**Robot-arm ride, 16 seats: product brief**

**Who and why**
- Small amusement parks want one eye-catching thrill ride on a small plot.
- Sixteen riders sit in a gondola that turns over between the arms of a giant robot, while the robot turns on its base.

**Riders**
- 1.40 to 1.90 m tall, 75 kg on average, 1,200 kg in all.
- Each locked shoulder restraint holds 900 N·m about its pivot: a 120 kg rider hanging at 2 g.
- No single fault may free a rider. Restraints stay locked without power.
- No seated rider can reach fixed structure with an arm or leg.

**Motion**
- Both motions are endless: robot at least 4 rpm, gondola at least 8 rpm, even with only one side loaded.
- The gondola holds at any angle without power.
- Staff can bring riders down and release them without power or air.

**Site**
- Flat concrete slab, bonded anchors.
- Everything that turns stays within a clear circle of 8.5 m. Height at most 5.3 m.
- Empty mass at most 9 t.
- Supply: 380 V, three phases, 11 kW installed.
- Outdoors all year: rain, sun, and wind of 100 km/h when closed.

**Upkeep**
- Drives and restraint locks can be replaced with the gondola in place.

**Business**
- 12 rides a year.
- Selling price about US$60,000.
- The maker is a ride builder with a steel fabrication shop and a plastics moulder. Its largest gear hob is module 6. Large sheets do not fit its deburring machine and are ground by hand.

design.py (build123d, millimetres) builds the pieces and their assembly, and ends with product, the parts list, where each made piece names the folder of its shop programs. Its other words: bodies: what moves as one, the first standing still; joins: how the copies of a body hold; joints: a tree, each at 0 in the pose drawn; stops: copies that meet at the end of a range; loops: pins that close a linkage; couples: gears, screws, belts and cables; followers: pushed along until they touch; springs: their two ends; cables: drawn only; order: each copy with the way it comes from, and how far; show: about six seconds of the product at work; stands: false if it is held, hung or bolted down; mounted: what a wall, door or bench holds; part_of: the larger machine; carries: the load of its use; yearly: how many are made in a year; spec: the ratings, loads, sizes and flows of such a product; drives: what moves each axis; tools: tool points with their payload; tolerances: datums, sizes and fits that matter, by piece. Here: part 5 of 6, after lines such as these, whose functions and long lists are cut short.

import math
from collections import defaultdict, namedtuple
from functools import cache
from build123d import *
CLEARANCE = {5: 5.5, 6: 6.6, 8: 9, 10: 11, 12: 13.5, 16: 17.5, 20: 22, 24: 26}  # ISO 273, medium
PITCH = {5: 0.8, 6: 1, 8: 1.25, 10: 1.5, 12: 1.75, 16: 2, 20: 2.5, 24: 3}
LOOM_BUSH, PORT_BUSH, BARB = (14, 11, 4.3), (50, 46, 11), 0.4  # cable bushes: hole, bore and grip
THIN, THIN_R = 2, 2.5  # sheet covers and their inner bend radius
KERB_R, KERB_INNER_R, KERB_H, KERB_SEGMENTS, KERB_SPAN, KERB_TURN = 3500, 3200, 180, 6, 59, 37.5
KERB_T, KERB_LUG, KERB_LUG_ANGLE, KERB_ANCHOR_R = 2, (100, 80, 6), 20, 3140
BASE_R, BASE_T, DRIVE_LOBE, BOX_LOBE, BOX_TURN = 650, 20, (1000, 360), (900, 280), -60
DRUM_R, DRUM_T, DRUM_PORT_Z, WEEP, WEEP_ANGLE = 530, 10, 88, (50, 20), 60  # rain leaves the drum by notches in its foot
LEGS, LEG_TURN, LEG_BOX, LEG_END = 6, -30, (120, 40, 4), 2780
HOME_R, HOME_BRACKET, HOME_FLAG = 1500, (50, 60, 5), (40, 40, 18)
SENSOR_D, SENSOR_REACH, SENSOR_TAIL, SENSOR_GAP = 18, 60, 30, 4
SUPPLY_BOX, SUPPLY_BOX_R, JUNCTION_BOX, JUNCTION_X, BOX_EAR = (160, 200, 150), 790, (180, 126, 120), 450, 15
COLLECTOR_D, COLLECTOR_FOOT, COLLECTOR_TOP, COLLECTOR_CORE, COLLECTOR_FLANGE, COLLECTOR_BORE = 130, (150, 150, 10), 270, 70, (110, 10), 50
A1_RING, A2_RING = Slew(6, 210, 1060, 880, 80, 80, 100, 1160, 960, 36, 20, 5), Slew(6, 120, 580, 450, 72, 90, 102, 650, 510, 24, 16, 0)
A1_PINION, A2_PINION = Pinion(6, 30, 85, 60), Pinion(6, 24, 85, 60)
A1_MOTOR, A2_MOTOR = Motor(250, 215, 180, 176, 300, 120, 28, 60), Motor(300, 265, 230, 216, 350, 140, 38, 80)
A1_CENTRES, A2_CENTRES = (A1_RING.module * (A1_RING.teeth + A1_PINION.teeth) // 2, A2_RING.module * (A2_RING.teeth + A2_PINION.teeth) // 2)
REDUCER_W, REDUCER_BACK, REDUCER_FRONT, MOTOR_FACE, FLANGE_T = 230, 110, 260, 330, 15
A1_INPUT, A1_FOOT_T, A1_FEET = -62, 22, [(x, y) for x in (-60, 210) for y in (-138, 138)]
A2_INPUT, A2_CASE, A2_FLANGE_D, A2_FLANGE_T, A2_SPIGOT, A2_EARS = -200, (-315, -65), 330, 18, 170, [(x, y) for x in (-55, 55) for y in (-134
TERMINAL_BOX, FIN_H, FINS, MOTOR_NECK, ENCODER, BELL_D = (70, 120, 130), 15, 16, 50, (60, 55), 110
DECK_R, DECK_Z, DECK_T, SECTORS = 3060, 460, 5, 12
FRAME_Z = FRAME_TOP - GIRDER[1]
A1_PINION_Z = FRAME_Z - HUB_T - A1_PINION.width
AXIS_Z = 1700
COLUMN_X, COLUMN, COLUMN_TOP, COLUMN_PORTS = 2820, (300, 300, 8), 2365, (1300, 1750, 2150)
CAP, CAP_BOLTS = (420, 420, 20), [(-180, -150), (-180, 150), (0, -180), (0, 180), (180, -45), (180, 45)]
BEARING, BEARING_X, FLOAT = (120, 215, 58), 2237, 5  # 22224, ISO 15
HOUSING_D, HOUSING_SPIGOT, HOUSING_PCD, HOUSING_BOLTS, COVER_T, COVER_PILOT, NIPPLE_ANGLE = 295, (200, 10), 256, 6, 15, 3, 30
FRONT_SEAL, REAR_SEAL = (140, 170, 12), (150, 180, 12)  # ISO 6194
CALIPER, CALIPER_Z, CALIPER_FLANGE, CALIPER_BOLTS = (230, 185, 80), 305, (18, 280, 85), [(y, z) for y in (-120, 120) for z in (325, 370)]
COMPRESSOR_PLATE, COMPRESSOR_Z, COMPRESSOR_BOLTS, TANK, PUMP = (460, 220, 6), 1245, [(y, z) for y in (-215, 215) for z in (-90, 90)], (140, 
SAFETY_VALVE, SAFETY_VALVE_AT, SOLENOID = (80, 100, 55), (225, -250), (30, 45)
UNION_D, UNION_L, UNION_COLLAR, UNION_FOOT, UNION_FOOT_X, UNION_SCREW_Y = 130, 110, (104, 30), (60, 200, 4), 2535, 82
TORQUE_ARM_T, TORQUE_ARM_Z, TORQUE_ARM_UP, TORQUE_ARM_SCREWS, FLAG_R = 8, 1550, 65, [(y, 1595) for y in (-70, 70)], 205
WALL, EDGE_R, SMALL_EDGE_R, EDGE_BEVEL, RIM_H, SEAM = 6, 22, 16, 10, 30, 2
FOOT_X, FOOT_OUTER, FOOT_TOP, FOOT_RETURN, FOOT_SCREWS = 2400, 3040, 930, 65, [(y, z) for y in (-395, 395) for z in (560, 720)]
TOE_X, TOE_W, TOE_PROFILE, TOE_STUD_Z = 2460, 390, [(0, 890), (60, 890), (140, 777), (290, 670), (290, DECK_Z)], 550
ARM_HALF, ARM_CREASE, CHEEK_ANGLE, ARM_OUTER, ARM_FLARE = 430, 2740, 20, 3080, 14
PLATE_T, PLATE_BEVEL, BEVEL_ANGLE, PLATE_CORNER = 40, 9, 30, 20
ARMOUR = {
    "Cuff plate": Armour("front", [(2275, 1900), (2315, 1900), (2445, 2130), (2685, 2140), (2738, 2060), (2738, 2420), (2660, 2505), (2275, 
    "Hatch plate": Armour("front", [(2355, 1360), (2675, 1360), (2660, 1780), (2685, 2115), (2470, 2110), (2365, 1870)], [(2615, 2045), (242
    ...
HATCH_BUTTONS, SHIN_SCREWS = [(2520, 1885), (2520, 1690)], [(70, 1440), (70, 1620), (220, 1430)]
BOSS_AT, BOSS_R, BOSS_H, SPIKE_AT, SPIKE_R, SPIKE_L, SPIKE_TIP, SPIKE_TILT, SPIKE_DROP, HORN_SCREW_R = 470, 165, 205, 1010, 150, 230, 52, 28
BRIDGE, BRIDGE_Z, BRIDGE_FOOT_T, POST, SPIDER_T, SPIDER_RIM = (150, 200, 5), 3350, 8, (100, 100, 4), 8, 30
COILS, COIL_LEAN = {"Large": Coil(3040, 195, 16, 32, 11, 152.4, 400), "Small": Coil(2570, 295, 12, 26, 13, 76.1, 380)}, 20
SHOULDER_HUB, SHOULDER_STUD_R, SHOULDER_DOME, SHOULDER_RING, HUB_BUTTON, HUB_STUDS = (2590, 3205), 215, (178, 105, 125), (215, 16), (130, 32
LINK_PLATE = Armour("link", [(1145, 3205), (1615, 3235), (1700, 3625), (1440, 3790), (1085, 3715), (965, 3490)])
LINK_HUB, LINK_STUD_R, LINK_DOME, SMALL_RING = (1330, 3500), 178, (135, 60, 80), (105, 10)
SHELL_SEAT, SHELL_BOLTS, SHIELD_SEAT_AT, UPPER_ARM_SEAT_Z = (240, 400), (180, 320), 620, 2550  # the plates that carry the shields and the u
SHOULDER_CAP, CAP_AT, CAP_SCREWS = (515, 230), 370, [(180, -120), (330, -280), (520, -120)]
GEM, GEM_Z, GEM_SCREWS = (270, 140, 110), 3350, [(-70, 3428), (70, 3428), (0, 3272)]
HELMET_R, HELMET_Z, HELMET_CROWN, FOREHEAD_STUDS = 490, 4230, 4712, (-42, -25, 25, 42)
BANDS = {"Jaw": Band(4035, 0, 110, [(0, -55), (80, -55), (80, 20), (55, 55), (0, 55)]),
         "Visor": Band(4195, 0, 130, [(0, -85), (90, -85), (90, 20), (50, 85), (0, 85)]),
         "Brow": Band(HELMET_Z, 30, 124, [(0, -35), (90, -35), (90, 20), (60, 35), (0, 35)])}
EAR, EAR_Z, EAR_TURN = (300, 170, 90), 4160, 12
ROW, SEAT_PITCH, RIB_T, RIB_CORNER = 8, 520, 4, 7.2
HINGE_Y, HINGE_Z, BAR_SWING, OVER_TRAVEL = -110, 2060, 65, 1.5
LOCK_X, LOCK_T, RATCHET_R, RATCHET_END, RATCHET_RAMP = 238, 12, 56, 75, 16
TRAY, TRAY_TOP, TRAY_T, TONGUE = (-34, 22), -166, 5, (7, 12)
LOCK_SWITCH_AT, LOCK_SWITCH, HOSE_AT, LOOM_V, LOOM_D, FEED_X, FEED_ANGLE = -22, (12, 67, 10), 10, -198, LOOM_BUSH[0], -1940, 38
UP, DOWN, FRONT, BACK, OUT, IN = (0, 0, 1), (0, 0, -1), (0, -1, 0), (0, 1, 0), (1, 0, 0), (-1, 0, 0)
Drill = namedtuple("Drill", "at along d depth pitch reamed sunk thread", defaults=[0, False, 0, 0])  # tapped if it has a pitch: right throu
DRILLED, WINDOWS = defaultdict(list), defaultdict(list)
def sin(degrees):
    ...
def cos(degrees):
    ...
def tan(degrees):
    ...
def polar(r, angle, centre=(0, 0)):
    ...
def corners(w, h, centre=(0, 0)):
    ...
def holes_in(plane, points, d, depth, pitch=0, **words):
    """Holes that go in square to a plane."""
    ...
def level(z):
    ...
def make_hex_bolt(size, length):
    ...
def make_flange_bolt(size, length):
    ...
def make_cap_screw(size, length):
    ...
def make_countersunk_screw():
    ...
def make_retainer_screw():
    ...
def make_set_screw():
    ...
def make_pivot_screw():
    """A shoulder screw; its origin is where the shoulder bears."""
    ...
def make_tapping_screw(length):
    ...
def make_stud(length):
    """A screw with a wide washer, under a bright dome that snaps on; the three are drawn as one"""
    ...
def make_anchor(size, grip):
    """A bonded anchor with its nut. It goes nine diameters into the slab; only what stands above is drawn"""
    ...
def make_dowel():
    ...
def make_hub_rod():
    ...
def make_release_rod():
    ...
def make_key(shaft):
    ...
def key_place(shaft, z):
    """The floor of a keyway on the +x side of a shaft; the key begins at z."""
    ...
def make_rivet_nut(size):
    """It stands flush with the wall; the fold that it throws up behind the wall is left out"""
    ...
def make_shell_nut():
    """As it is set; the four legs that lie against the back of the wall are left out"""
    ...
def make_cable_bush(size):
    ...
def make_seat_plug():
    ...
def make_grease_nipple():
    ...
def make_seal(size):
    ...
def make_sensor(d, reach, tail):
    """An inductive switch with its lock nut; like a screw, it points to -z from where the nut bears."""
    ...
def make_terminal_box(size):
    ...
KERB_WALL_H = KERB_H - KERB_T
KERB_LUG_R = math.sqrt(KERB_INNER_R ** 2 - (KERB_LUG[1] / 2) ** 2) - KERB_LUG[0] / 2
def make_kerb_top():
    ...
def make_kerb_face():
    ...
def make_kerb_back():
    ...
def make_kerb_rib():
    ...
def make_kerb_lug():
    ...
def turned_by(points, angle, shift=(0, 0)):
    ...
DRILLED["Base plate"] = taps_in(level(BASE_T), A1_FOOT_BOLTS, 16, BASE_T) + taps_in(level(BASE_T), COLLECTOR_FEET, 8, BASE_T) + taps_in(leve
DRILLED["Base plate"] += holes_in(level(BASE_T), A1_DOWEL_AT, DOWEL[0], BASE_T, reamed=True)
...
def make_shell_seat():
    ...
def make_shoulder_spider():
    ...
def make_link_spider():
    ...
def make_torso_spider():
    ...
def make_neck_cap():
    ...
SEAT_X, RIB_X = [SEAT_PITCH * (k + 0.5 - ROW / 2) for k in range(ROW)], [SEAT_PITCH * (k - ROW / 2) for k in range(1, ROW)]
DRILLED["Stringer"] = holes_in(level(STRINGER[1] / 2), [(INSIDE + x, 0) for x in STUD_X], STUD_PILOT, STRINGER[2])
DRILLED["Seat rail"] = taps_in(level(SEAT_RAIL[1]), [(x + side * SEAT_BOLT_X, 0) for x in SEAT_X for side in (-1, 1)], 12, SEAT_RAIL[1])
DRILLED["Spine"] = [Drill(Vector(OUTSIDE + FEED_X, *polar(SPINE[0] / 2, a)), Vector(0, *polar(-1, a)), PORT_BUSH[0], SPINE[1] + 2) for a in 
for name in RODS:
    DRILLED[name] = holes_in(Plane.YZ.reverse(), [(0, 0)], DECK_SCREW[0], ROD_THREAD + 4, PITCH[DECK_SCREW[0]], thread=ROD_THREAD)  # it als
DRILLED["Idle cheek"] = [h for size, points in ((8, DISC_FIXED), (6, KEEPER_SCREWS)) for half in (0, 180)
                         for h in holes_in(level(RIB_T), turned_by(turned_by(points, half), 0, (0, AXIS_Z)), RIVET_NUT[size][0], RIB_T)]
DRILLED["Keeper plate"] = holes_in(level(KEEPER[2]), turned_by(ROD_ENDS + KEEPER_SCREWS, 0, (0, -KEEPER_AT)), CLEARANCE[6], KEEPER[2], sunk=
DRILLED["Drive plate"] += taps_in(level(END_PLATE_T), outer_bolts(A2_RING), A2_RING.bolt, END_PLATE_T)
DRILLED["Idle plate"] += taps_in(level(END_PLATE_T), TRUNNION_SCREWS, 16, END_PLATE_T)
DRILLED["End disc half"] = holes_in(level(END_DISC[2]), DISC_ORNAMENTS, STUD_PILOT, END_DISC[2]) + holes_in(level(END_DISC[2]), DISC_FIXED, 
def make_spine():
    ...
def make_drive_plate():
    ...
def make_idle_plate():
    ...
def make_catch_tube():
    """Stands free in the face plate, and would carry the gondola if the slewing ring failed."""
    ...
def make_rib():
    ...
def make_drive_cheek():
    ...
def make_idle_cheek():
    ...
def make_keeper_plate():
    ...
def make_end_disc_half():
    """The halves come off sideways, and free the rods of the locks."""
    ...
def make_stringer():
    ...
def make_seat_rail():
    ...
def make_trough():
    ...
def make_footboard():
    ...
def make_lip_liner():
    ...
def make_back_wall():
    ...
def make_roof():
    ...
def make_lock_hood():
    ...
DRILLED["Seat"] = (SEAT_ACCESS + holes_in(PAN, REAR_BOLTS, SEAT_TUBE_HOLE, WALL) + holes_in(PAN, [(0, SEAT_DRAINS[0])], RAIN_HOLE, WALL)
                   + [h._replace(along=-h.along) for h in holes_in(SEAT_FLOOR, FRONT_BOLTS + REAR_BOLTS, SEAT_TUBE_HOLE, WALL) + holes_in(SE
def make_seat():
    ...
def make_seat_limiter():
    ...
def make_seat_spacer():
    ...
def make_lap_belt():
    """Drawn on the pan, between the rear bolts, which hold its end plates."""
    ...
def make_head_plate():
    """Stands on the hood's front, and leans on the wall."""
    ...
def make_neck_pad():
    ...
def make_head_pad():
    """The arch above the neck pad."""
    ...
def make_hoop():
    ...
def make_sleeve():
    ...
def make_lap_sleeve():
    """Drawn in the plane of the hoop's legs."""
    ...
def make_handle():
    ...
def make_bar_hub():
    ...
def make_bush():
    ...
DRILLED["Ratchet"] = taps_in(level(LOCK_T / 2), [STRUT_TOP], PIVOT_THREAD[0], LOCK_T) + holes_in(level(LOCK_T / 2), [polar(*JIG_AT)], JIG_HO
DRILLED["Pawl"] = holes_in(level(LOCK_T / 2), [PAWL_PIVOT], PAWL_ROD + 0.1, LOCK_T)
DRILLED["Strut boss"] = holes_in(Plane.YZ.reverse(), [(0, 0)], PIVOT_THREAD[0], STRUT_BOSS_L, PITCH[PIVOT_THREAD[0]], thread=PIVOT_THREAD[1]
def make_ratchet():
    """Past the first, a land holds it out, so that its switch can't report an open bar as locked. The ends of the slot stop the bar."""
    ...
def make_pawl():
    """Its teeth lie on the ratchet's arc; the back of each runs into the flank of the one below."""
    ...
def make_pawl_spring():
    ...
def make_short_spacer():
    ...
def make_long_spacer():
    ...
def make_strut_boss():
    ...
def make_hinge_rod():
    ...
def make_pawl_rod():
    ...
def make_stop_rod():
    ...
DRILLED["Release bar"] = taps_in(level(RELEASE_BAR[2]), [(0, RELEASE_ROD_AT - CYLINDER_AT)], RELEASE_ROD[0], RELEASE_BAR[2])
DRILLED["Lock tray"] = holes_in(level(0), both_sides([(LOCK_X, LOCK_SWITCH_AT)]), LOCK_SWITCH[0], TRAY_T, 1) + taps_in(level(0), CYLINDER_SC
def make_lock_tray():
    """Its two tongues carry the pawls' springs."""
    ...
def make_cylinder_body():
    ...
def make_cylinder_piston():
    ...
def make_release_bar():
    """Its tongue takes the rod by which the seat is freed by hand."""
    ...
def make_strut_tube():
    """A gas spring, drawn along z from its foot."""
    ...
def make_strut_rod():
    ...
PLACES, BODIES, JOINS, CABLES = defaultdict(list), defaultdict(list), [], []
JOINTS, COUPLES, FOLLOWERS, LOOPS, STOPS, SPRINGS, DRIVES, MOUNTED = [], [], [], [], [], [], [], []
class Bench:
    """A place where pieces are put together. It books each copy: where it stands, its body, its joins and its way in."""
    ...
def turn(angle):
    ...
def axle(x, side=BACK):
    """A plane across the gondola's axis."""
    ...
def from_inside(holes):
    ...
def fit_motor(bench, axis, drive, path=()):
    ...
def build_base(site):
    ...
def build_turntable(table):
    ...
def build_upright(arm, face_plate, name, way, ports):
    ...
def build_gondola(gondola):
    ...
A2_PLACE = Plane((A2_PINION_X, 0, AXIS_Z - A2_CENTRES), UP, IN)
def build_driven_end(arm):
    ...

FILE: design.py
def build_idle_end(arm):
    shaft, upward = arm.at(body="gondola"), (0, 0, 1000)

    def over_stub(x):
        return [(TRUNNION_END + 2 - x, 0, 0), upward]

    arm.at(axle(FACE_BACK)).put("Safety valve", Pos(*SAFETY_VALVE_AT), way=BACK, travel=1000)
    arm.screw("Screw M6x16", axle(FACE_BACK + 3), VALVE_SCREWS)
    for piece, x, start, seal, seal_x in (("Bearing housing", FACE_BACK, FACE_BACK - HOUSING_SPIGOT[1], "Front seal", FACE_BACK - HOUSING_SPIGOT[1]),
                                          ("Bearing cover", COVER_X, COVER_X - COVER_PILOT, "Rear seal", COVER_X + COVER_T - REAR_SEAL[2])):
        group = arm.aside()
        group.put(seal, axle(seal_x), way=IN if x == FACE_BACK else OUT, travel=30, press=group.put(piece, axle(x)))
        if x == FACE_BACK:
            group.at(axle(x)).drive_in("Grease nipple", GREASE_WAY, 20)
        arm.fetch(group, piece.lower(), path=over_stub(start))
        if x == FACE_BACK:
            arm.bring(shaft.book("Bearing inner ring", axle(BEARING_X)) + arm.book("Bearing outer ring", axle(BEARING_X)), path=over_stub(BEARING_X))
            shaft.at(axle(TRUNNION_KEY_X)).put("Brake key", key_place(BEARING[0], 0), path=[(20, 0, 0), (0, 0, 10), (0, 1000, 0)])
    arm.screw("Bolt M16x120", axle(COVER_X + COVER_T), HOUSING_SCREWS, 245)
    shaft.put("Brake hub", axle(HUB_X), path=over_stub(HUB_X))
    shaft.put("Locknut", axle(NUT_X), path=over_stub(NUT_X))
    brake = shaft.aside()
    brake.put("Home flag", Plane((NUT_X, 0, AXIS_Z - FLAG_R), BACK, OUT), way=OUT, weld=brake.put("Brake disc", axle(DISC_X)))
    shaft.fetch(brake, "brake disc", path=over_stub(DISC_X))
    shaft.screw("Bolt M12x35", axle(NUT_X), DISC_SCREWS, 100)
    arm.put("Torque arm", path=[(-30, 0, 0), (0, 0, -700)])
    arm.drive_in("Screw M8x16", TORQUE_ARM_HOLES, 80, [upward], singly=True)
    arm.screw("Home switch", axle(SENSOR_X), [(0, -FLAG_R)], SENSOR_REACH + 5, [(0, 0, -700)])
    arm.bring(arm.book("Union stator", axle(TRUNNION_END, DOWN)) + shaft.book("Union rotor", axle(TRUNNION_END, UP)), path=[(35, 0, 0), upward])
    arm.screw("Pivot screw", level(TORQUE_ARM_Z), UNION_SCREWS, 1000)
    shaft.at(axle(TRUNNION_END, UP)).drive_in("Set screw M8x12", UNION_TAP)
    arm.put("Caliper", Pos(FACE_BACK, 0, AXIS_Z), travel=600)
    arm.screw("Bolt M16x35", axle(FACE_BACK + CALIPER_FLANGE[0]), CALIPER_BOLTS)
    arm.put("Compressor", Plane((FACE_BACK, 0, COMPRESSOR_Z), BACK, OUT), path=[(0, 0, -430), (0, -900, 0)])
    arm.screw("Screw M8x20", axle(FACE_BACK + COMPRESSOR_PLATE[2]), turned_by(COMPRESSOR_BOLTS, 0, COMPRESSOR_AT), 25, [(0, 0, -430), (0, -900, 0)])


def build_bridge(table):
    bridge = table.aside()
    beam = bridge.put("Bridge beam", Pos(-BRIDGE_HALF, 0, BRIDGE_Z))

    def arm_spider(bench, name, plate, x):
        y, (_, z) = SPIDERS[name][0] - WALL - SPIDER_T, SPIDERS[name][1]
        post = bench.put(f"{name} stub", Plane((x, -BRIDGE[0] / 2, BRIDGE_Z), FRONT, UP), way=FRONT, weld=beam)
        bench.put(plate, Plane((x, -y, z), OUT, FRONT), way=FRONT, weld=post)

    for half, torso in ((0, "Chest"), (180, "Belly")):
        side = bridge.at(turn(half))
        leg = side.put("Bridge leg", Plane((COLUMN_X, 0, BRIDGE_BASE), UP, OUT), way=DOWN, weld=beam)
        foot = side.put("Bridge foot", Pos(COLUMN_X, 0, BRIDGE_BASE - BRIDGE_FOOT_T), way=DOWN, weld=leg)
        for name, size in COILS.items():
            for y in (-size.y, size.y):
                guide = side.at(Plane((size.x, y, BRIDGE_BASE), (-sin(COIL_LEAN), 0, cos(COIL_LEAN)), BACK))
                tube = guide.put(f"{name} coil tube", way=OUT, travel=30, weld=foot)
                guide.put(f"{name} coil", Plane(((coil_radius(size) + size.wire) * tan(COIL_LEAN) + size.wire / 2, 0, 0), z_dir=OUT), way=OUT, travel=size.tube_l, weld=tube)
        side.put("Shell seat", SEAT_OF_SHIELD, way=SEAT_OF_SHIELD.z_dir, travel=50, weld=side.put("Shield gusset", Plane.XZ, way=OUT, weld=leg + foot))
        side.put("Shell seat", SEAT_OF_UPPER_ARM, way=IN, travel=600, weld=leg)
        arm_spider(side, torso, "Torso spider", 0)
        for name in ("Shoulder", "Link"):
            for hand in (-1, 1):
                arm_spider(side, name, f"{name} spider", hand * SPIDERS[name][1][0])
    bridge.put("Neck cap", Pos(0, 0, HELMET_CROWN - WALL - SPIDER_T), weld=bridge.put("Neck post", Plane((0, 0, BRIDGE_TOP), UP, OUT), weld=beam))
    table.fetch(bridge, "bridge", travel=1500)
    for half in (0, 180):
        table.at(turn(half)).screw("Bolt M16x25", level(BRIDGE_BASE), turned_by(CAP_BOLTS, 0, (COLUMN_X, 0)), singly=True)


def hand_of(plane, back):
    """A face of the figure; at the back, its mirror image, on which the mirrored piece lies."""
    if not back:
        return plane
    origin, x, z = (Vector(v.X, -v.Y, v.Z) for v in (plane.origin, plane.x_dir, plane.z_dir))
    return Plane(origin, -x, z)


def put_plate(bench, name, plate, back=False):
    """Lays an armour plate on its face, and gives the bench as seen from that face."""
    face = bench.at(hand_of(ARM_FACES[plate.face], back))
    face.put(f"{name} mirrored" if back else name, travel=60)
    return face


def stud_plate(face, plate, back=False):
    for stud, points in (("Stud M8x110" if plate.face == "pad" else "Stud M8x60", plate.fixed), ("Stud 8x16", plate.ornaments)):
        face.screw(stud, PLATE_TOP, handed(points, back))


def handed(points, back):
    return [(-x if back else x, y) for x, y in points]


def clad_foot(arm, side, toe_turn):
    arm.put("Foot panel", Plane((FOOT_X, 0, (DECK_Z + FOOT_TOP) / 2), BACK, OUT), path=[(-20, 0, 0), (0, -1000, 0)])
    arm.drive_in("Screw M8x12", [Drill(Vector(FOOT_X, y, z), Vector(OUT), 0, 0) for y, z in FOOT_LUGS])
    foot = arm.aside()
    cover, toe = foot.put("Foot cover"), foot.at(Pos(TOE_X, 0, 0) * turn(toe_turn) * Pos(0, -ARM_HALF, 0))
    toe.put("Toe cap", way=(0, -0.7, 0.7), travel=100, weld=toe.put("Toe block", way=FRONT, weld=cover))
    toe.drive_in("Stud 8x16", TOE_SIDE_HOLES + TOE_FRONT_HOLES)
    arm.fetch(foot, f"{side} foot", OUT, 900)
    arm.drive_in("Stud 8x16", FOOT_STUD_HOLES + [h._replace(at=h.at - h.along * THIN) for h in FOOT_SCREW_HOLES])


def clad_forearm(arm, side):
    outer = ARM_FACES["outer"]
    for name, plate, horn, at in (("Cuff shell", "Spike plate", "Spike", SPIKE_AT), ("Wrist shell", "Boss plate", "Boss", BOSS_AT)):
        group = arm.nutted(name)
        face = put_plate(group, plate, ARMOUR[plate])
        stud_plate(face, ARMOUR[plate])
        face.fetch(face.nutted(horn, Pos(0, at, PLATE_T)), f"{side} {horn.lower()}", travel=50)
        group.drive_in("Flange bolt M8x65", from_inside(holes_in(outer, horn_screws(at), 0, 0)))
        if name == "Wrist shell":
            screws = holes_in(ARM_FACES["cheek"], SHIN_SCREWS, 0, 0)
            for back in (False, True):
                put_plate(group, "Shin plate", ARMOUR["Shin plate"], back)
            group.drive_in("Tapping screw 6.3x32", from_inside(screws + behind(screws)), 200)
        arm.fetch(group, f"{side} {name.lower()}", OUT, 1000)
        arm.at(outer).screw("Stud M8x60", PLATE_TOP, ARMOUR[plate].through)
    arm.drive_in("Stud M8x20", ARM_COVER_STUDS)
    for name, plate in ARMOUR.items():
        for back in [] if name in ("Spike plate", "Boss plate", "Shin plate") else [False] if plate.face == "outer" else [False, True]:
            face = put_plate(arm, name, plate, back)
            stud_plate(face, plate, back)
            if name == "Hatch plate":
                face.put("Small ring", *[Pos(x, y, PLATE_T) for x, y in handed(HATCH_BUTTONS, back)], travel=20)
                face.screw("Stud 8x48", PLATE_TOP.offset(SMALL_RING[1]), handed(HATCH_BUTTONS, back))

def clad_shoulder(arm, side):
    arm.fetch(arm.nutted("Shoulder shield"), f"{side} shield", SHIELD_BASE.z_dir, 400)
    arm.screw("Flange bolt M8x25", SEAT_OF_SHIELD.reverse(), corners(*SHELL_BOLTS))
    arm.fetch(arm.nutted("Upper arm"), f"{side} upper arm", path=[(-20, 0, 0), (0, 0, 380), (-480, 0, 0), (0, -1500, 0)])
    arm.screw("Flange bolt M8x25", SEAT_OF_UPPER_ARM.offset(SPIDER_T), corners(*SHELL_BOLTS), singly=True)
    group = arm.aside()
    group.put("Shoulder shell")
    top = group.at(SHOULDER_TOP)
    top.fetch(top.nutted("Shoulder cap", Pos(CAP_AT, 0, 0)), f"{side} cap", travel=50)
    group.drive_in("Flange bolt M8x25", from_inside(CAP_HOLES), 150, singly=True)
    arm.fetch(group, f"{side} shoulder", FRONT, 1300)
    for back, way in ((False, FRONT), (True, BACK)):
        if back:
            arm.put("Shoulder shell mirrored", way=way, travel=700)
        face, (hub,) = put_plate(arm, "Shoulder plate", SHOULDER_PLATE, back), handed([SHOULDER_HUB], back)
        face.screw("Stud M8x60", PLATE_TOP, handed(SHOULDER_STUDS, back))
        top = PLATE_T + SHOULDER_DOME[2] + SHOULDER_RING[1]
        face.put("Hub rod", Pos(*hub, top + BUTTON_THREAD - 4), travel=40)
        face.at(Pos(*hub, PLATE_T)).put_limited("Shoulder dome", SHOULDER_DOME[2])
        for piece, z in (("Hub ring", PLATE_T + SHOULDER_DOME[2]), ("Hub button", top)):
            face.put(piece, Pos(*hub, z), travel=200)
        if back:
            arm.put("Link shell mirrored", way=way, travel=500)
        else:
            link = arm.aside()
            link.put("Link shell")
            link.at(LINK_UNDERSIDE).put("Link panel", travel=60)
            link.drive_in("Tapping screw 6.3x32", from_inside(PANEL_HOLES), 200, [(0, 600, 0)], singly=True)
            arm.fetch(link, f"{side} link", way, 700)
        face, (hub,) = put_plate(arm, "Link plate", LINK_PLATE, back), handed([LINK_HUB], back)
        face.screw("Stud M8x60", PLATE_TOP, handed(LINK_STUDS, back))
        face.at(Pos(*hub, PLATE_T)).put_limited("Link dome", LINK_DOME[2])
        face.put("Small ring", Pos(*hub, PLATE_T + LINK_DOME[2]), travel=50)
        face.screw("Stud 8x110", level(PLATE_T + LINK_DOME[2] + SMALL_RING[1]), [hub])


def clad_torso(table):
    chest = table.nutted("Chest shell")
    face = chest.at(CHEST_FACE)
    face.fetch(face.nutted("Gem", Pos(0, GEM_Z, 0)), "gem", travel=50)
    chest.drive_in("Flange bolt M8x25", from_inside(holes_in(CHEST_FACE, GEM_SCREWS, 0, 0)))
    face.put("Breastplate", travel=150)
    for stud, points in (("Stud M8x60", BREAST_FIXED), ("Stud 8x16", BREAST_ORNAMENTS)):
        face.screw(stud, PLATE_TOP, points)
    chest.drive_in("Stud 8x16", FLANK_PILOTS)
    table.fetch(chest, "chest", FRONT, 700)
    table.put("Belly shell", turn(180), way=BACK, travel=1000)
    for half, y in ((0, CHEST_Y), (180, BELLY_Y)):
        table.at(turn(half)).screw("Stud M8x20", Plane.XZ.offset(y), TORSO_SCREWS)
    table.put("Collar", travel=1100)
    head = table.nutted("Helmet")
    for name, place, t, way in [*[(name, band_place(band), band.profile[1][0], OUT) for name, band in BANDS.items()], *[("Ear pod", place, EAR[2], UP) for place in EAR_PLACES]]:
        head.at(place).put_limited(name, t, way, 400)
        head.at(place).drive_in("Stud M8x110", [h for h in DRILLED[name] if h.d == CLEARANCE[8]])
    head.drive_in("Stud 8x16", FOREHEAD_PILOTS)
    table.fetch(head, "head", travel=800)
    table.screw("Stud M8x20", level(HELMET_CROWN), [(0, 0)])


def build_kerb(site):
    for k in range(KERB_SEGMENTS):
        place = site.at(turn(KERB_TURN + k * 360 / KERB_SEGMENTS))
        segment, end = place.aside(), KERB_SPAN / 2 - 0.1
        back = segment.put("Kerb back")
        ribs = segment.put("Kerb rib", *[turn(a) * Plane(((KERB_R + KERB_INNER_R) / 2, KERB_T / 2, KERB_WALL_H / 2), OUT, FRONT).location for a in (-end, 0, end)], weld=back)
        segment.put("Kerb top", Pos(0, 0, KERB_WALL_H), weld=back + ribs + segment.put("Kerb face", way=OUT, weld=ribs))
        lugs = segment.put("Kerb lug", *[turn(a) * Pos(KERB_LUG_R, 0, 0) for a in (-KERB_LUG_ANGLE, KERB_LUG_ANGLE)], way=IN, weld=back)
        place.fetch(segment, f"kerb {k + 1}", OUT, 600)
        place.screw("Anchor M16", level(KERB_LUG[2]), [polar(KERB_ANCHOR_R, a) for a in (-KERB_LUG_ANGLE, KERB_LUG_ANGLE)], 500)
        MOUNTED.extend(lugs)


SITE = Bench("base")
RIGHT = SITE.at(body="turntable")
LEFT, GONDOLA = RIGHT.at(turn(180)), Bench("gondola")
build_base(SITE)
build_turntable(RIGHT)
build_upright(RIGHT, "Drive face plate", "driven upright", UP, COLUMN_PORTS[1:])
build_gondola(GONDOLA)
RIGHT.fetch(GONDOLA, "gondola", IN, 400)
build_driven_end(RIGHT)
build_upright(LEFT, "Idle face plate", "idle upright", OUT, COLUMN_PORTS)
build_idle_end(LEFT)
build_bridge(RIGHT)
fit_motor(RIGHT.at(A2_PLACE), "A2", A2, [(0, 0, 1000), (-500, 0, 0), (0, -1500, 0)])
for arm, side, toe_turn in ((RIGHT, "right", 0), (LEFT, "left", 180)):
    clad_foot(arm, side, toe_turn)
    clad_forearm(arm, side)
    clad_shoulder(arm, side)
clad_torso(RIGHT)
build_kerb(SITE)


# ---------------------------------------------------------------- cables and hoses
def wire_base(site):
    box, radial = SUPPLY_BOX_R + SUPPLY_BOX[0] / 2, site.at(turn(BOX_TURN))
    for d, y in ((18, -11), (12, 11)):
        radial.lead(d, (SUPPLY_BOX_R - SUPPLY_BOX[0] / 2, y, DRUM_PORT_Z), (math.sqrt((COLLECTOR_D / 2) ** 2 - y ** 2), y, DRUM_PORT_Z))
    motor, z = A1_CENTRES + MOTOR_FACE, A1_PINION_Z + A1_INPUT

    def outlet(y):
        return [(*p, z) for p in turned_by([(box, y), (box + 200 - y, y)], BOX_TURN)]

    for d, y, x, reach in ((14, 70, terminals(A1_MOTOR).Z, A1_MOTOR.frame / 2 + TERMINAL_BOX[0]), (9, 30, A1_MOTOR.length + A1_MOTOR.brake / 2, A1_MOTOR.frame / 2 + FIN_H),
                           (7, -10, A1_MOTOR.length + A1_MOTOR.brake + ENCODER[1] / 2, ENCODER[0] / 2)):
        site.lead(d, *outlet(y), (motor + x, -330 + y, z), (motor + x, -reach, z))
    home = polar(HOME_R, LEG_TURN)
    site.lead(5, *outlet(-60), (*turned_by([(HOME_R, -150)], LEG_TURN)[0], z), (*home, z), (*home, HOME_SEAT - SENSOR_TAIL))


def wire_turntable(right, left):
    near, far, z = JUNCTION_X - JUNCTION_BOX[0] / 2, JUNCTION_X + JUNCTION_BOX[0] / 2, FRAME_Z + 85
    for d, y in ((18, -11), (12, 11)):
        right.lead(d, (0, y, FRAME_Z), (0, y, z), (near, y, z))

    def riser(arm, d, y, port, across, *ends, aside=0):
        """From the junction box between the girders, up the column, and out by one of its ports."""
        x, level_z = COLUMN_X + 1.5 * across + aside, COLUMN_PORTS[port]
        start = (far if arm is right else -near, y, z + across + aside)
        arm.lead(d, start, (COLUMN_X - 400, y, start[2]), (x - 150, across, start[2]), (x, across, start[2]), (x, across, level_z),
                 *[end if len(end) > 2 else (end[0], across, end[1] or level_z) for end in ends])

    motor_x, motor_z = A2_PINION_X - A2_INPUT, AXIS_Z - A2_CENTRES + MOTOR_FACE + A2_MOTOR.length
    gap, brake_z, encoder_z = COLUMN_X - COLUMN[0] / 2 - 60, motor_z + A2_MOTOR.brake / 2, motor_z + A2_MOTOR.brake + ENCODER[1] / 2
    riser(right, 16, 0, 1, 0, (motor_x + A2_MOTOR.frame / 2 + TERMINAL_BOX[0], 0))
    riser(right, 9, -40, 2, -14, (gap, 0), (gap, brake_z), (motor_x + A2_MOTOR.frame / 2 + FIN_H - 1, brake_z))
    riser(right, 7, 40, 2, 14, (gap, 0), (gap - 80, encoder_z), (motor_x + ENCODER[0] / 2 - 4, encoder_z))
    pump = (FACE_BACK + TANK[0] + PUMP[0] - 15, COMPRESSOR_Z + 20)
    riser(left, 9, -50, 0, -14, (gap, 0), (gap - 70, pump[1]), pump)
    riser(left, 5, 50, 0, 14, (gap, 0), (gap, AXIS_Z - FLAG_R), (SENSOR_X + SENSOR_TAIL, AXIS_Z - FLAG_R))
    riser(left, 12, -35, 1, -3, (TRUNNION_END + 6 + UNION_L, 0))
    riser(left, 9, 35, 2, 8, (gap, 0), (gap, AXIS_Z + CALIPER_Z), (FACE_BACK + CALIPER[0] + CALIPER[2], AXIS_Z + CALIPER_Z))
    (y, valve_z), face, air_z, clear = (SAFETY_VALVE_AT[0], AXIS_Z + SAFETY_VALVE_AT[1]), FACE_BACK + SAFETY_VALVE[2], COMPRESSOR_Z + 80, gap - 90
    riser(left, 7, 10, 0, 0, (clear - 20, 0), (clear - 20, y - 20, COLUMN_PORTS[0]), (clear - 20, y - 20, valve_z - 25), (face, y - 20, valve_z - 25), aside=-28)
    left.lead(8, (FACE_BACK + 35, 60, air_z), (FACE_BACK + 35, y, air_z), (FACE_BACK + 35, y, valve_z - SAFETY_VALVE[1] / 2), finish="blue plastic")
    left.lead(8, (face, y + 15, valve_z - 25), (clear, y + 15, valve_z - 25), (clear, y + 15, AXIS_Z), (clear, UNION_D / 2, AXIS_Z), finish="blue plastic")


def wire_gondola(gondola):
    z, tail = HINGE_Z + LOOM_V, HINGE_Z + TRAY_TOP - TRAY_T - LOCK_SWITCH[2]
    for side in (-1, 1):
        hose, bus, stub = -side * (HINGE_Y + HOSE_AT), -side * (HINGE_Y + LOCK_SWITCH_AT), LOOM_D / 2 - 1
        switches = [x + hand * LOCK_X for x in SEAT_X for hand in (-1, 1)]

        def feed(x, lift):
            """From the union through the trunnion, and out of the spine."""
            y, rise = side * sin(FEED_ANGLE), cos(FEED_ANGLE)
            return [(-TRUNNION_END, side * 10, AXIS_Z + lift), (x, side * 10, AXIS_Z + lift), (x, y * 90, AXIS_Z + rise * 90), (x, y * (z - AXIS_Z) / rise, z)]

        gondola.lead(8, *feed(FEED_X + 8, -10), (SEAT_X[0] - 50, hose, z), (SEAT_X[0] - stub, hose, z), finish="blue plastic")
        gondola.lead(5, *feed(FEED_X - 9, 10), (switches[0] - 3, bus, z), (switches[0] - 3, bus, tail))
        for k in range(ROW - 1):
            gondola.lead(8, (SEAT_X[k] + stub, hose, z), (SEAT_X[k + 1] - stub, hose, z), finish="blue plastic")
        for near, far in zip(switches, switches[1:]):
            gondola.lead(5, (near + 3, bus, tail), (near + 3, bus, z), (far - 3, bus, z), (far - 3, bus, tail))


wire_base(SITE)
wire_turntable(RIGHT, LEFT)
wire_gondola(GONDOLA)

if __name__ == "__main__":
    assembly = Compound(children=[
        *[place * make_base_plate() for place in PLACES["Base plate"]],  # Base plate
        *[place * make_drum_half() for place in PLACES["Drum half"]],  # Drum half
        *[place * make_seat_ring() for place in PLACES["Seat ring"]],  # Seat ring
        *[place * make_leg_foot() for place in PLACES["Leg foot"]],  # Leg foot
        *[place * make_leg() for place in PLACES["Leg"]],  # Leg
        *[place * make_wheel_post() for place in PLACES["Wheel post"]],  # Wheel post
        *[place * make_wheel_pad() for place in PLACES["Wheel pad"]],  # Wheel pad
        *[place * make_home_bracket() for place in PLACES["Home bracket"]],  # Home bracket
        *[place * make_anchor(24, BASE_T) for place in PLACES["Anchor M24"]],  # Anchor M24
        *[place * make_wheel_shim() for place in PLACES["Wheel shim"]],  # Wheel shim
        *[place * make_castor_wheel() for place in PLACES["Castor wheel"]],  # Castor wheel
        *[place * make_castor_fork() for place in PLACES["Castor fork"]],  # Castor fork
        *[place * make_hex_bolt(12, 30) for place in PLACES["Bolt M12x30"]],  # Bolt M12x30
        *[place * make_sensor(SENSOR_D, SENSOR_REACH, SENSOR_TAIL) for place in PLACES["Home switch"]],  # Home switch
        *[place * make_cable_bush(PORT_BUSH) for place in PLACES["Port bush"]],  # Port bush
        *[place * make_reducer_output("A1") for place in PLACES["A1 reducer output"]],  # A1 reducer output
        *[place * make_reducer_input("A1") for place in PLACES["A1 reducer input"]],  # A1 reducer input
        *[place * make_reducer_case("A1") for place in PLACES["A1 reducer case"]],  # A1 reducer case
        *[place * make_key(A1_PINION.bore) for place in PLACES["A1 key"]],  # A1 key
        *[place * make_turntable_pinion() for place in PLACES["Turntable pinion"]],  # Turntable pinion
        *[place * make_pinion_retainer() for place in PLACES["Pinion retainer"]],  # Pinion retainer
        *[place * make_retainer_screw() for place in PLACES["Retainer screw"]],  # Retainer screw
        *[place * make_hex_bolt(16, 40) for place in PLACES["Bolt M16x40"]],  # Bolt M16x40
        *[place * make_motor_stator(A1_MOTOR) for place in PLACES["A1 motor stator"]],  # A1 motor stator
        *[place * make_motor_rotor(A1_MOTOR) for place in PLACES["A1 motor rotor"]],  # A1 motor rotor
        *[place * make_motor_brake(A1_MOTOR) for place in PLACES["A1 motor brake"]],  # A1 motor brake
        *[place * make_motor_encoder() for place in PLACES["A1 motor encoder"]],  # A1 motor encoder
        *[place * make_terminal_box(SUPPLY_BOX) for place in PLACES["Supply box"]],  # Supply box
        *[place * make_cap_screw(6, 16) for place in PLACES["Screw M6x16"]],  # Screw M6x16
        *[place * make_collector_stator() for place in PLACES["Collector stator"]],  # Collector stator
        *[place * make_collector_rotor() for place in PLACES["Collector rotor"]],  # Collector rotor
        *[place * make_cap_screw(8, 20) for place in PLACES["Screw M8x20"]],  # Screw M8x20
        *[place * make_inner_ring(A1_RING) for place in PLACES["A1 inner ring"]],  # A1 inner ring
        *[place * make_toothed_ring(A1_RING) for place in PLACES["A1 toothed ring"]],  # A1 toothed ring
        *[place * make_hex_bolt(20, 100) for place in PLACES["Bolt M20x100"]],  # Bolt M20x100
        *[place * make_hub_plate() for place in PLACES["Hub plate"]],  # Hub plate
        *[place * make_girder() for place in PLACES["Girder"]],  # Girder
        *[place * make_beam_30() for place in PLACES["Beam 30"]],  # Beam 30
        *[place * make_beam_60() for place in PLACES["Beam 60"]],  # Beam 60
        *[place * make_beam_90() for place in PLACES["Beam 90"]],  # Beam 90
        *[place * make_beam_120() for place in PLACES["Beam 120"]],  # Beam 120
        *[place * make_beam_150() for place in PLACES["Beam 150"]],  # Beam 150
        *[place * make_short_inner_purlin() for place in PLACES["Short inner purlin"]],  # Short inner purlin
        *[place * make_short_outer_purlin() for place in PLACES["Short outer purlin"]],  # Short outer purlin
        *[place * make_inner_purlin() for place in PLACES["Inner purlin"]],  # Inner purlin
        *[place * make_outer_purlin() for place in PLACES["Outer purlin"]],  # Outer purlin
        *[place * make_track_segment() for place in PLACES["Track segment"]],  # Track segment
        *[place * make_track_bridge() for place in PLACES["Track bridge"]],  # Track bridge
        *[place * make_home_flag() for place in PLACES["Home flag"]],  # Home flag
        *[place * make_upright_pad() for place in PLACES["Upright pad"]],  # Upright pad
        *[place * make_skirt_panel() for place in PLACES["Skirt panel"]],  # Skirt panel
        *[place * make_rivet_nut(6) for place in PLACES["Rivet nut M6"]],  # Rivet nut M6
        *[place * make_stud(16) for place in PLACES["Stud 8x16"]],  # Stud 8x16
        *[place * make_collector_strap() for place in PLACES["Collector strap"]],  # Collector strap
        *[place * make_terminal_box(JUNCTION_BOX) for place in PLACES["Junction box"]],  # Junction box
        *[place * make_notched_deck_sector() for place in PLACES["Notched deck sector"]],  # Notched deck sector
        *[place * make_notched_deck_sector_mirrored() for place in PLACES["Notched deck sector mirrored"]],  # Notched deck sector mirrored
        *[place * make_deck_sector() for place in PLACES["Deck sector"]],  # Deck sector
        *[place * make_countersunk_screw() for place in PLACES["Deck screw M6x20"]],  # Deck screw M6x20
        *[place * make_upright_foot() for place in PLACES["Upright foot"]],  # Upright foot
        *[place * make_upright_shim() for place in PLACES["Upright shim"]],  # Upright shim
        *[place * make_column() for place in PLACES["Column"]],  # Column
        *[place * make_column_cap() for place in PLACES["Column cap"]],  # Column cap
        *[place * make_web() for place in PLACES["Web"]],  # Web
        *[place * make_drive_face_plate() for place in PLACES["Drive face plate"]],  # Drive face plate

        *[place * make_arm_cover() for place in PLACES["Arm cover"]],  # Arm cover
        *[place * make_wrist_stub() for place in PLACES["Wrist stub"]],  # Wrist stub
        *[place * make_cuff_stub() for place in PLACES["Cuff stub"]],  # Cuff stub
        *[place * make_arm_spider() for place in PLACES["Arm spider"]],  # Arm spider
        *[place * make_tapped_lug() for place in PLACES["Tapped lug"]],  # Tapped lug
        *[place * make_dowel() for place in PLACES["Dowel 16x50"]],  # Dowel 16x50
        *[place * make_hex_bolt(24, 60) for place in PLACES["Bolt M24x60"]],  # Bolt M24x60
        *[place * make_spine() for place in PLACES["Spine"]],  # Spine
        *[place * make_rib() for place in PLACES["Rib"]],  # Rib
        *[place * make_seat_rail() for place in PLACES["Seat rail"]],  # Seat rail
        *[place * make_footboard() for place in PLACES["Footboard"]],  # Footboard
        *[place * make_lip_liner() for place in PLACES["Lip liner"]],  # Lip liner
        *[place * make_idle_cheek() for place in PLACES["Idle cheek"]],  # Idle cheek
        *[place * make_drive_cheek() for place in PLACES["Drive cheek"]],  # Drive cheek
        *[place * make_idle_plate() for place in PLACES["Idle plate"]],  # Idle plate
        *[place * make_drive_plate() for place in PLACES["Drive plate"]],  # Drive plate
        *[place * make_catch_tube() for place in PLACES["Catch tube"]],  # Catch tube
        *[place * make_stringer() for place in PLACES["Stringer"]],  # Stringer
        *[place * make_lock_tray() for place in PLACES["Lock tray"]],  # Lock tray
        *[place * make_strut_boss() for place in PLACES["Strut boss"]],  # Strut boss
        *[place * make_back_wall() for place in PLACES["Back wall"]],  # Back wall
        *[place * make_roof() for place in PLACES["Roof"]],  # Roof
        *[place * make_cable_bush(LOOM_BUSH) for place in PLACES["Loom bush"]],  # Loom bush
        *[place * make_cylinder_body() for place in PLACES["Cylinder body"]],  # Cylinder body
        *[place * make_cylinder_piston() for place in PLACES["Cylinder piston"]],  # Cylinder piston
        *[place * make_cap_screw(5, 50) for place in PLACES["Screw M5x50"]],  # Screw M5x50
        *[place * make_release_bar() for place in PLACES["Release bar"]],  # Release bar
        *[place * make_release_rod() for place in PLACES["Release rod"]],  # Release rod
        *[place * make_cap_screw(5, 16) for place in PLACES["Screw M5x16"]],  # Screw M5x16
        *[place * make_sensor(*LOCK_SWITCH) for place in PLACES["Lock switch"]],  # Lock switch
        *[place * make_pawl_spring() for place in PLACES["Pawl spring"]],  # Pawl spring
        *[place * make_short_spacer() for place in PLACES["Short spacer"]],  # Short spacer
        *[place * make_pawl() for place in PLACES["Pawl"]],  # Pawl
        *[place * make_long_spacer() for place in PLACES["Long spacer"]],  # Long spacer
        *[place * make_pawl_rod() for place in PLACES["Pawl rod"]],  # Pawl rod
        *[place * make_seat() for place in PLACES["Seat"]],  # Seat
        *[place * make_seat_limiter() for place in PLACES["Seat limiter"]],  # Seat limiter
        *[place * make_seat_spacer() for place in PLACES["Seat spacer"]],  # Seat spacer
        *[place * make_flange_bolt(12, 20) for place in PLACES["Flange bolt M12x20"]],  # Flange bolt M12x20
        *[place * make_seat_plug() for place in PLACES["Seat plug"]],  # Seat plug
        *[place * make_lap_belt() for place in PLACES["Lap belt"]],  # Lap belt
        *[place * make_hex_bolt(12, 140) for place in PLACES["Bolt M12x140"]],  # Bolt M12x140
        *[place * make_bar_hub() for place in PLACES["Bar hub"]],  # Bar hub
        *[place * make_hoop() for place in PLACES["Hoop"]],  # Hoop
        *[place * make_ratchet() for place in PLACES["Ratchet"]],  # Ratchet
        *[place * make_handle() for place in PLACES["Handle"]],  # Handle
        *[place * make_bush() for place in PLACES["Bush"]],  # Bush
        *[place * make_sleeve() for place in PLACES["Sleeve"]],  # Sleeve
        *[place * make_lap_sleeve() for place in PLACES["Lap sleeve"]],  # Lap sleeve
        *[place * make_strut_tube() for place in PLACES["Strut tube"]],  # Strut tube
        *[place * make_strut_rod() for place in PLACES["Strut rod"]],  # Strut rod
        *[place * make_pivot_screw() for place in PLACES["Pivot screw"]],  # Pivot screw
        *[place * make_hinge_rod() for place in PLACES["Hinge rod"]],  # Hinge rod
        *[place * make_stop_rod() for place in PLACES["Stop rod"]],  # Stop rod
        *[place * make_lock_hood() for place in PLACES["Lock hood"]],  # Lock hood
        *[place * make_head_plate() for place in PLACES["Head plate"]],  # Head plate
        *[place * make_neck_pad() for place in PLACES["Neck pad"]],  # Neck pad
        *[place * make_head_pad() for place in PLACES["Head pad"]],  # Head pad
        *[place * make_tapping_screw(19) for place in PLACES["Tapping screw 6.3x19"]],  # Tapping screw 6.3x19
        *[place * make_trough() for place in PLACES["Trough"]],  # Trough
        *[place * make_rivet_nut(8) for place in PLACES["Rivet nut M8"]],  # Rivet nut M8
        *[place * make_keeper_plate() for place in PLACES["Keeper plate"]],  # Keeper plate
        *[place * make_countersunk_screw() for place in PLACES["Keeper screw M6x20"]],  # Keeper screw M6x20
        *[place * make_end_disc_half() for place in PLACES["End disc half"]],  # End disc half
        *[place * make_stud(40) for place in PLACES["Stud M8x40"]],  # Stud M8x40
        *[place * make_trunnion() for place in PLACES["Trunnion"]],  # Trunnion
        *[place * make_inner_ring(A2_RING) for place in PLACES["A2 inner ring"]],  # A2 inner ring
        *[place * make_toothed_ring(A2_RING) for place in PLACES["A2 toothed ring"]],  # A2 toothed ring
        *[place * make_cap_screw(16, 90) for place in PLACES["Screw M16x90"]],  # Screw M16x90
        *[place * make_cap_screw(16, 50) for place in PLACES["Screw M16x50"]],  # Screw M16x50
        *[place * make_reducer_output("A2") for place in PLACES["A2 reducer output"]],  # A2 reducer output
        *[place * make_reducer_input("A2") for place in PLACES["A2 reducer input"]],  # A2 reducer input
        *[place * make_reducer_case("A2") for place in PLACES["A2 reducer case"]],  # A2 reducer case
        *[place * make_key(A2_PINION.bore) for place in PLACES["A2 key"]],  # A2 key
        *[place * make_gondola_pinion() for place in PLACES["Gondola pinion"]],  # Gondola pinion
        *[place * make_hex_bolt(16, 35) for place in PLACES["Bolt M16x35"]],  # Bolt M16x35
        *[place * make_gear_guard() for place in PLACES["Gear guard"]],  # Gear guard
        *[place * make_cap_screw(8, 35) for place in PLACES["Screw M8x35"]],  # Screw M8x35
        *[place * make_idle_face_plate() for place in PLACES["Idle face plate"]],  # Idle face plate
        *[place * make_bearing_housing() for place in PLACES["Bearing housing"]],  # Bearing housing
        *[place * make_seal(FRONT_SEAL) for place in PLACES["Front seal"]],  # Front seal
        *[place * make_grease_nipple() for place in PLACES["Grease nipple"]],  # Grease nipple
        *[place * make_bearing_inner_ring() for place in PLACES["Bearing inner ring"]],  # Bearing inner ring
        *[place * make_bearing_outer_ring() for place in PLACES["Bearing outer ring"]],  # Bearing outer ring
        *[place * make_key(BEARING[0]) for place in PLACES["Brake key"]],  # Brake key
        *[place * make_bearing_cover() for place in PLACES["Bearing cover"]],  # Bearing cover
        *[place * make_seal(REAR_SEAL) for place in PLACES["Rear seal"]],  # Rear seal
        *[place * make_hex_bolt(16, 120) for place in PLACES["Bolt M16x120"]],  # Bolt M16x120
        *[place * make_brake_hub() for place in PLACES["Brake hub"]],  # Brake hub
        *[place * make_locknut() for place in PLACES["Locknut"]],  # Locknut
        *[place * make_brake_disc() for place in PLACES["Brake disc"]],  # Brake disc
        *[place * make_hex_bolt(12, 35) for place in PLACES["Bolt M12x35"]],  # Bolt M12x35
        *[place * make_torque_arm() for place in PLACES["Torque arm"]],  # Torque arm
        *[place * make_cap_screw(8, 16) for place in PLACES["Screw M8x16"]],  # Screw M8x16
        *[place * make_union_stator() for place in PLACES["Union stator"]],  # Union stator
        *[place * make_union_rotor() for place in PLACES["Union rotor"]],  # Union rotor
        *[place * make_set_screw() for place in PLACES["Set screw M8x12"]],  # Set screw M8x12
        *[place * make_caliper() for place in PLACES["Caliper"]],  # Caliper
        *[place * make_compressor() for place in PLACES["Compressor"]],  # Compressor
        *[place * make_safety_valve() for place in PLACES["Safety valve"]],  # Safety valve
        *[place * make_bridge_beam() for place in PLACES["Bridge beam"]],  # Bridge beam
        *[place * make_bridge_leg() for place in PLACES["Bridge leg"]],  # Bridge leg
        *[place * make_bridge_foot() for place in PLACES["Bridge foot"]],  # Bridge foot
        *[place * make_large_coil_tube() for place in PLACES["Large coil tube"]],  # Large coil tube
        *[place * make_large_coil() for place in PLACES["Large coil"]],  # Large coil
        *[place * make_small_coil_tube() for place in PLACES["Small coil tube"]],  # Small coil tube
        *[place * make_small_coil() for place in PLACES["Small coil"]],  # Small coil
        *[place * make_shield_gusset() for place in PLACES["Shield gusset"]],  # Shield gusset
        *[place * make_shell_seat() for place in PLACES["Shell seat"]],  # Shell seat
        *[place * make_chest_stub() for place in PLACES["Chest stub"]],  # Chest stub
        *[place * make_torso_spider() for place in PLACES["Torso spider"]],  # Torso spider
        *[place * make_shoulder_stub() for place in PLACES["Shoulder stub"]],  # Shoulder stub
        *[place * make_shoulder_spider() for place in PLACES["Shoulder spider"]],  # Shoulder spider
        *[place * make_link_stub() for place in PLACES["Link stub"]],  # Link stub
        *[place * make_link_spider() for place in PLACES["Link spider"]],  # Link spider
        *[place * make_belly_stub() for place in PLACES["Belly stub"]],  # Belly stub
        *[place * make_neck_post() for place in PLACES["Neck post"]],  # Neck post
        *[place * make_neck_cap() for place in PLACES["Neck cap"]],  # Neck cap
        *[place * make_hex_bolt(16, 25) for place in PLACES["Bolt M16x25"]],  # Bolt M16x25
        *[place * make_motor_stator(A2_MOTOR) for place in PLACES["A2 motor stator"]],  # A2 motor stator
        *[place * make_motor_rotor(A2_MOTOR) for place in PLACES["A2 motor rotor"]],  # A2 motor rotor
        *[place * make_motor_brake(A2_MOTOR) for place in PLACES["A2 motor brake"]],  # A2 motor brake
        *[place * make_motor_encoder() for place in PLACES["A2 motor encoder"]],  # A2 motor encoder
        *[place * make_foot_panel() for place in PLACES["Foot panel"]],  # Foot panel
        *[place * make_cap_screw(8, 12) for place in PLACES["Screw M8x12"]],  # Screw M8x12
        *[place * make_foot_cover() for place in PLACES["Foot cover"]],  # Foot cover
        *[place * make_toe_block() for place in PLACES["Toe block"]],  # Toe block
        *[place * make_toe_cap() for place in PLACES["Toe cap"]],  # Toe cap
        *[place * make_cuff_shell() for place in PLACES["Cuff shell"]],  # Cuff shell
        *[place * make_shell_nut() for place in PLACES["Shell nut M8"]],  # Shell nut M8
        *[place * make_spike_plate() for place in PLACES["Spike plate"]],  # Spike plate
        *[place * make_stud(60) for place in PLACES["Stud M8x60"]],  # Stud M8x60
        *[place * make_spike() for place in PLACES["Spike"]],  # Spike
        *[place * make_flange_bolt(8, 65) for place in PLACES["Flange bolt M8x65"]],  # Flange bolt M8x65
        *[place * make_wrist_shell() for place in PLACES["Wrist shell"]],  # Wrist shell
        *[place * make_boss_plate() for place in PLACES["Boss plate"]],  # Boss plate
        *[place * make_boss() for place in PLACES["Boss"]],  # Boss
        *[place * make_shin_plate() for place in PLACES["Shin plate"]],  # Shin plate
        *[place * make_shin_plate_mirrored() for place in PLACES["Shin plate mirrored"]],  # Shin plate mirrored
        *[place * make_tapping_screw(32) for place in PLACES["Tapping screw 6.3x32"]],  # Tapping screw 6.3x32
        *[place * make_stud(20) for place in PLACES["Stud M8x20"]],  # Stud M8x20
        *[place * make_cuff_plate() for place in PLACES["Cuff plate"]],  # Cuff plate
        *[place * make_cuff_plate_mirrored() for place in PLACES["Cuff plate mirrored"]],  # Cuff plate mirrored
        *[place * make_hatch_plate() for place in PLACES["Hatch plate"]],  # Hatch plate
        *[place * make_small_ring() for place in PLACES["Small ring"]],  # Small ring
        *[place * make_stud(48) for place in PLACES["Stud 8x48"]],  # Stud 8x48
        *[place * make_hatch_plate_mirrored() for place in PLACES["Hatch plate mirrored"]],  # Hatch plate mirrored
        *[place * make_wrist_guard() for place in PLACES["Wrist guard"]],  # Wrist guard
        *[place * make_wrist_guard_mirrored() for place in PLACES["Wrist guard mirrored"]],  # Wrist guard mirrored
        *[place * make_wrist_pad() for place in PLACES["Wrist pad"]],  # Wrist pad
        *[place * make_stud(110) for place in PLACES["Stud M8x110"]],  # Stud M8x110
        *[place * make_wrist_pad_mirrored() for place in PLACES["Wrist pad mirrored"]],  # Wrist pad mirrored
        *[place * make_cheek_plate() for place in PLACES["Cheek plate"]],  # Cheek plate
        *[place * make_cheek_plate_mirrored() for place in PLACES["Cheek plate mirrored"]],  # Cheek plate mirrored
        *[place * make_wing_plate() for place in PLACES["Wing plate"]],  # Wing plate
        *[place * make_wing_plate_mirrored() for place in PLACES["Wing plate mirrored"]],  # Wing plate mirrored
        *[place * make_crest_plate() for place in PLACES["Crest plate"]],  # Crest plate
        *[place * make_crest_plate_mirrored() for place in PLACES["Crest plate mirrored"]],  # Crest plate mirrored
        *[place * make_crown_plate() for place in PLACES["Crown plate"]],  # Crown plate
        *[place * make_shoulder_shield() for place in PLACES["Shoulder shield"]],  # Shoulder shield
        *[place * make_flange_bolt(8, 25) for place in PLACES["Flange bolt M8x25"]],  # Flange bolt M8x25
        *[place * make_upper_arm() for place in PLACES["Upper arm"]],  # Upper arm
        *[place * make_shoulder_shell() for place in PLACES["Shoulder shell"]],  # Shoulder shell
        *[place * make_shoulder_cap() for place in PLACES["Shoulder cap"]],  # Shoulder cap
        *[place * make_shoulder_plate() for place in PLACES["Shoulder plate"]],  # Shoulder plate
        *[place * make_hub_rod() for place in PLACES["Hub rod"]],  # Hub rod
        *[place * make_shoulder_dome() for place in PLACES["Shoulder dome"]],  # Shoulder dome
        *[place * make_limiter_119() for place in PLACES["Limiter 119"]],  # Limiter 119
        *[place * make_hub_ring() for place in PLACES["Hub ring"]],  # Hub ring
        *[place * make_hub_button() for place in PLACES["Hub button"]],  # Hub button
        *[place * make_link_shell() for place in PLACES["Link shell"]],  # Link shell
        *[place * make_link_panel() for place in PLACES["Link panel"]],  # Link panel
        *[place * make_link_plate() for place in PLACES["Link plate"]],  # Link plate
        *[place * make_link_dome() for place in PLACES["Link dome"]],  # Link dome
        *[place * make_limiter_74() for place in PLACES["Limiter 74"]],  # Limiter 74
        *[place * make_stud(110) for place in PLACES["Stud 8x110"]],  # Stud 8x110
        *[place * make_shoulder_shell_mirrored() for place in PLACES["Shoulder shell mirrored"]],  # Shoulder shell mirrored
        *[place * make_shoulder_plate_mirrored() for place in PLACES["Shoulder plate mirrored"]],  # Shoulder plate mirrored
        *[place * make_link_shell_mirrored() for place in PLACES["Link shell mirrored"]],  # Link shell mirrored
        *[place * make_link_plate_mirrored() for place in PLACES["Link plate mirrored"]],  # Link plate mirrored
        *[place * make_chest_shell() for place in PLACES["Chest shell"]],  # Chest shell
        *[place * make_gem() for place in PLACES["Gem"]],  # Gem
        *[place * make_breastplate() for place in PLACES["Breastplate"]],  # Breastplate
        *[place * make_belly_shell() for place in PLACES["Belly shell"]],  # Belly shell
        *[place * make_collar() for place in PLACES["Collar"]],  # Collar
        *[place * make_helmet() for place in PLACES["Helmet"]],  # Helmet
        *[place * make_jaw() for place in PLACES["Jaw"]],  # Jaw
        *[place * make_visor() for place in PLACES["Visor"]],  # Visor
        *[place * make_limiter_84() for place in PLACES["Limiter 84"]],  # Limiter 84
        *[place * make_brow() for place in PLACES["Brow"]],  # Brow
        *[place * make_ear_pod() for place in PLACES["Ear pod"]],  # Ear pod
        *[place * make_kerb_back() for place in PLACES["Kerb back"]],  # Kerb back
        *[place * make_kerb_rib() for place in PLACES["Kerb rib"]],  # Kerb rib
        *[place * make_kerb_face() for place in PLACES["Kerb face"]],  # Kerb face
        *[place * make_kerb_top() for place in PLACES["Kerb top"]],  # Kerb top
        *[place * make_kerb_lug() for place in PLACES["Kerb lug"]],  # Kerb lug
        *[place * make_anchor(16, KERB_LUG[2]) for place in PLACES["Anchor M16"]],  # Anchor M16
    ])

# ---------------------------------------------------------------- the product
S355, S235, SHEET, POLYTHENE = "structural steel S355", "mild steel S235", "steel DC01", "HDPE"
FRAME_GREY, DECK_GREY, SKIRT_GREY, KERB_YELLOW, STEEL_BLACK, CANOPY_BLUE = "#30343a paint", "#b9bab8 paint", "#666b74 paint", "#e8a70c paint", "#2e3238 paint", "#1b3550 paint"
BLACK, GUNMETAL, PEWTER, PAD_YELLOW, BAR_SILVER = "#202329 plastic", "#3b424d plastic", "#a3abb5 plastic", "#f0cb3c plastic", "#b4b8bd paint"


def handed_names(*names):
    return [name + hand for name in names for hand in ("", " mirrored")]


MADE = [
    (S235, DECK_GREY, ["Kerb top", "Kerb back", "Kerb rib", "Kerb lug"]),
    ("aluminium 5052-H32", DECK_GREY, ["Deck sector", *handed_names("Notched deck sector")]),
    (S235, KERB_YELLOW, ["Kerb face"]),
    (S355, FRAME_GREY, ["Base plate", "Drum half", "Seat ring", "Leg", "Wheel post", "Leg foot", "Wheel pad", "Hub plate", "Girder", *[f"Beam {a}" for a in BEAM_ANGLES], "Inner purlin", "Short inner purlin",
                        "Outer purlin", "Short outer purlin", "Track segment", "Track bridge", "Home flag", "Upright pad", "Upright foot", "Column", "Column cap", "Web", "Drive face plate", "Idle face plate",
                        "Wrist stub", "Cuff stub", "Arm spider"]),
    (S235, FRAME_GREY, ["Home bracket", "Collector strap", "Torque arm", "Stringer", "Seat rail", "Lock tray", "Strut boss", "Tapped lug"]),
    (S355, STEEL_BLACK, ["Bridge foot", "Bridge leg", "Bridge beam", "Shoulder stub", "Link stub", "Chest stub", "Belly stub", "Shield gusset", "Shell seat", "Neck post", "Shoulder spider", "Link spider", "Torso spider",
                         "Neck cap", "Spine", "Drive plate", "Idle plate", "Catch tube", "Rib", "Drive cheek", "Idle cheek"]),
    (S235, STEEL_BLACK, ["Arm cover", "Large coil tube", "Small coil tube"]),
    (S235, "#8d96a1 paint", ["Large coil", "Small coil"]),
    (SHEET, SKIRT_GREY, ["Skirt panel"]),
    (SHEET, "#4a4f55 paint", ["Foot cover", "Foot panel", "Toe block", "Toe cap"]),
    (SHEET, STEEL_BLACK, ["Gear guard", "Footboard", "Lip liner", "Lock hood", "Head plate"]),
    (SHEET, CANOPY_BLUE, ["Back wall", "Roof"]),
    ("aluminium 5052-H32", "aluminium", ["Trough"]),
    ("aluminium 6061-T6", "aluminium", ["Hub ring", "Small ring", "Hub button", "Limiter 74", "Limiter 84", "Limiter 119"]),
    ("case-hardening steel 16MnCr5", "steel", ["Turntable pinion", "Gondola pinion"]),
    ("case-hardening steel 16MnCr5", "blackened steel", ["Pawl"]),
    ("case-hardening steel 16MnCr5", BAR_SILVER, ["Ratchet"]),
    ("alloy steel 42CrMo4", FRAME_GREY, ["Trunnion"]),
    ("stainless steel 420", "steel", ["Pawl rod", "Stop rod"]),  # bright bar that is sold hardened and tempered, with a yield of 600 MPa
    ("steel C45", FRAME_GREY, ["Bearing housing", "Bearing cover", "Brake hub"]),
    (S355, "steel", ["Brake disc"]),
    (S235, "zinc steel", ["Wheel shim", "Upright shim", "Pinion retainer", "Release bar", "Short spacer", "Long spacer", "Keeper plate"]),
    (S355, "zinc steel", ["Seat limiter", "Seat spacer"]),
    (S355, BAR_SILVER, ["Bar hub", "Hoop", "Handle"]),
    ("stainless steel 304", "steel", ["Hinge rod", "Pawl spring"]),
    ("foam", PAD_YELLOW, ["Neck pad", "Head pad"]),
    (POLYTHENE, BLACK, ["Wrist shell", "Cuff shell", "Upper arm", "Boss", "Spike", "Shoulder dome", "Link dome", "Chest shell", "Belly shell", "Collar", "Helmet", "Jaw", "Seat", "End disc half"]),
    (POLYTHENE, GUNMETAL, [*handed_names("Cuff plate", "Wrist guard", "Wrist pad", "Cheek plate", "Shin plate", "Wing plate", "Crest plate", "Link shell", "Shoulder shell"), "Boss plate", "Spike plate", "Crown plate",
                           "Link panel", "Shoulder shield", "Shoulder cap", "Breastplate", "Gem", "Brow", "Ear pod"]),
    (POLYTHENE, PEWTER, [*handed_names("Hatch plate", "Shoulder plate", "Link plate"), "Visor"]),
]


def thread(d, pitch, start, end, male=False):
    return {"male": male, "d": d, "pitch": pitch, "from": [round(v, 3) for v in start], "to": [round(v, 3) for v in end]}


def tapped(holes):
    return [thread(h.d, h.pitch, h.at, h.at + h.along * (h.thread or h.depth)) for h in holes]


def unit(name, kilograms, finish="#3f5f7f paint", material="steel", **words):
    return {"bought": name, "grams": round(kilograms * 1000, 1), "finish": finish, "material": material, **words}


def shank_thread(d, pitch, length, start=0):
    return [thread(d, pitch, (0, 0, -start), (0, 0, -length), True)]


def flange_bolt(size, length):
    return unit(f"flange bolt DIN 6921 M{size}x{length}, 8.8", size ** 2 * (length + 2.5 * size) * 6e-6, "zinc steel", threads=shank_thread(size, PITCH[size], length))
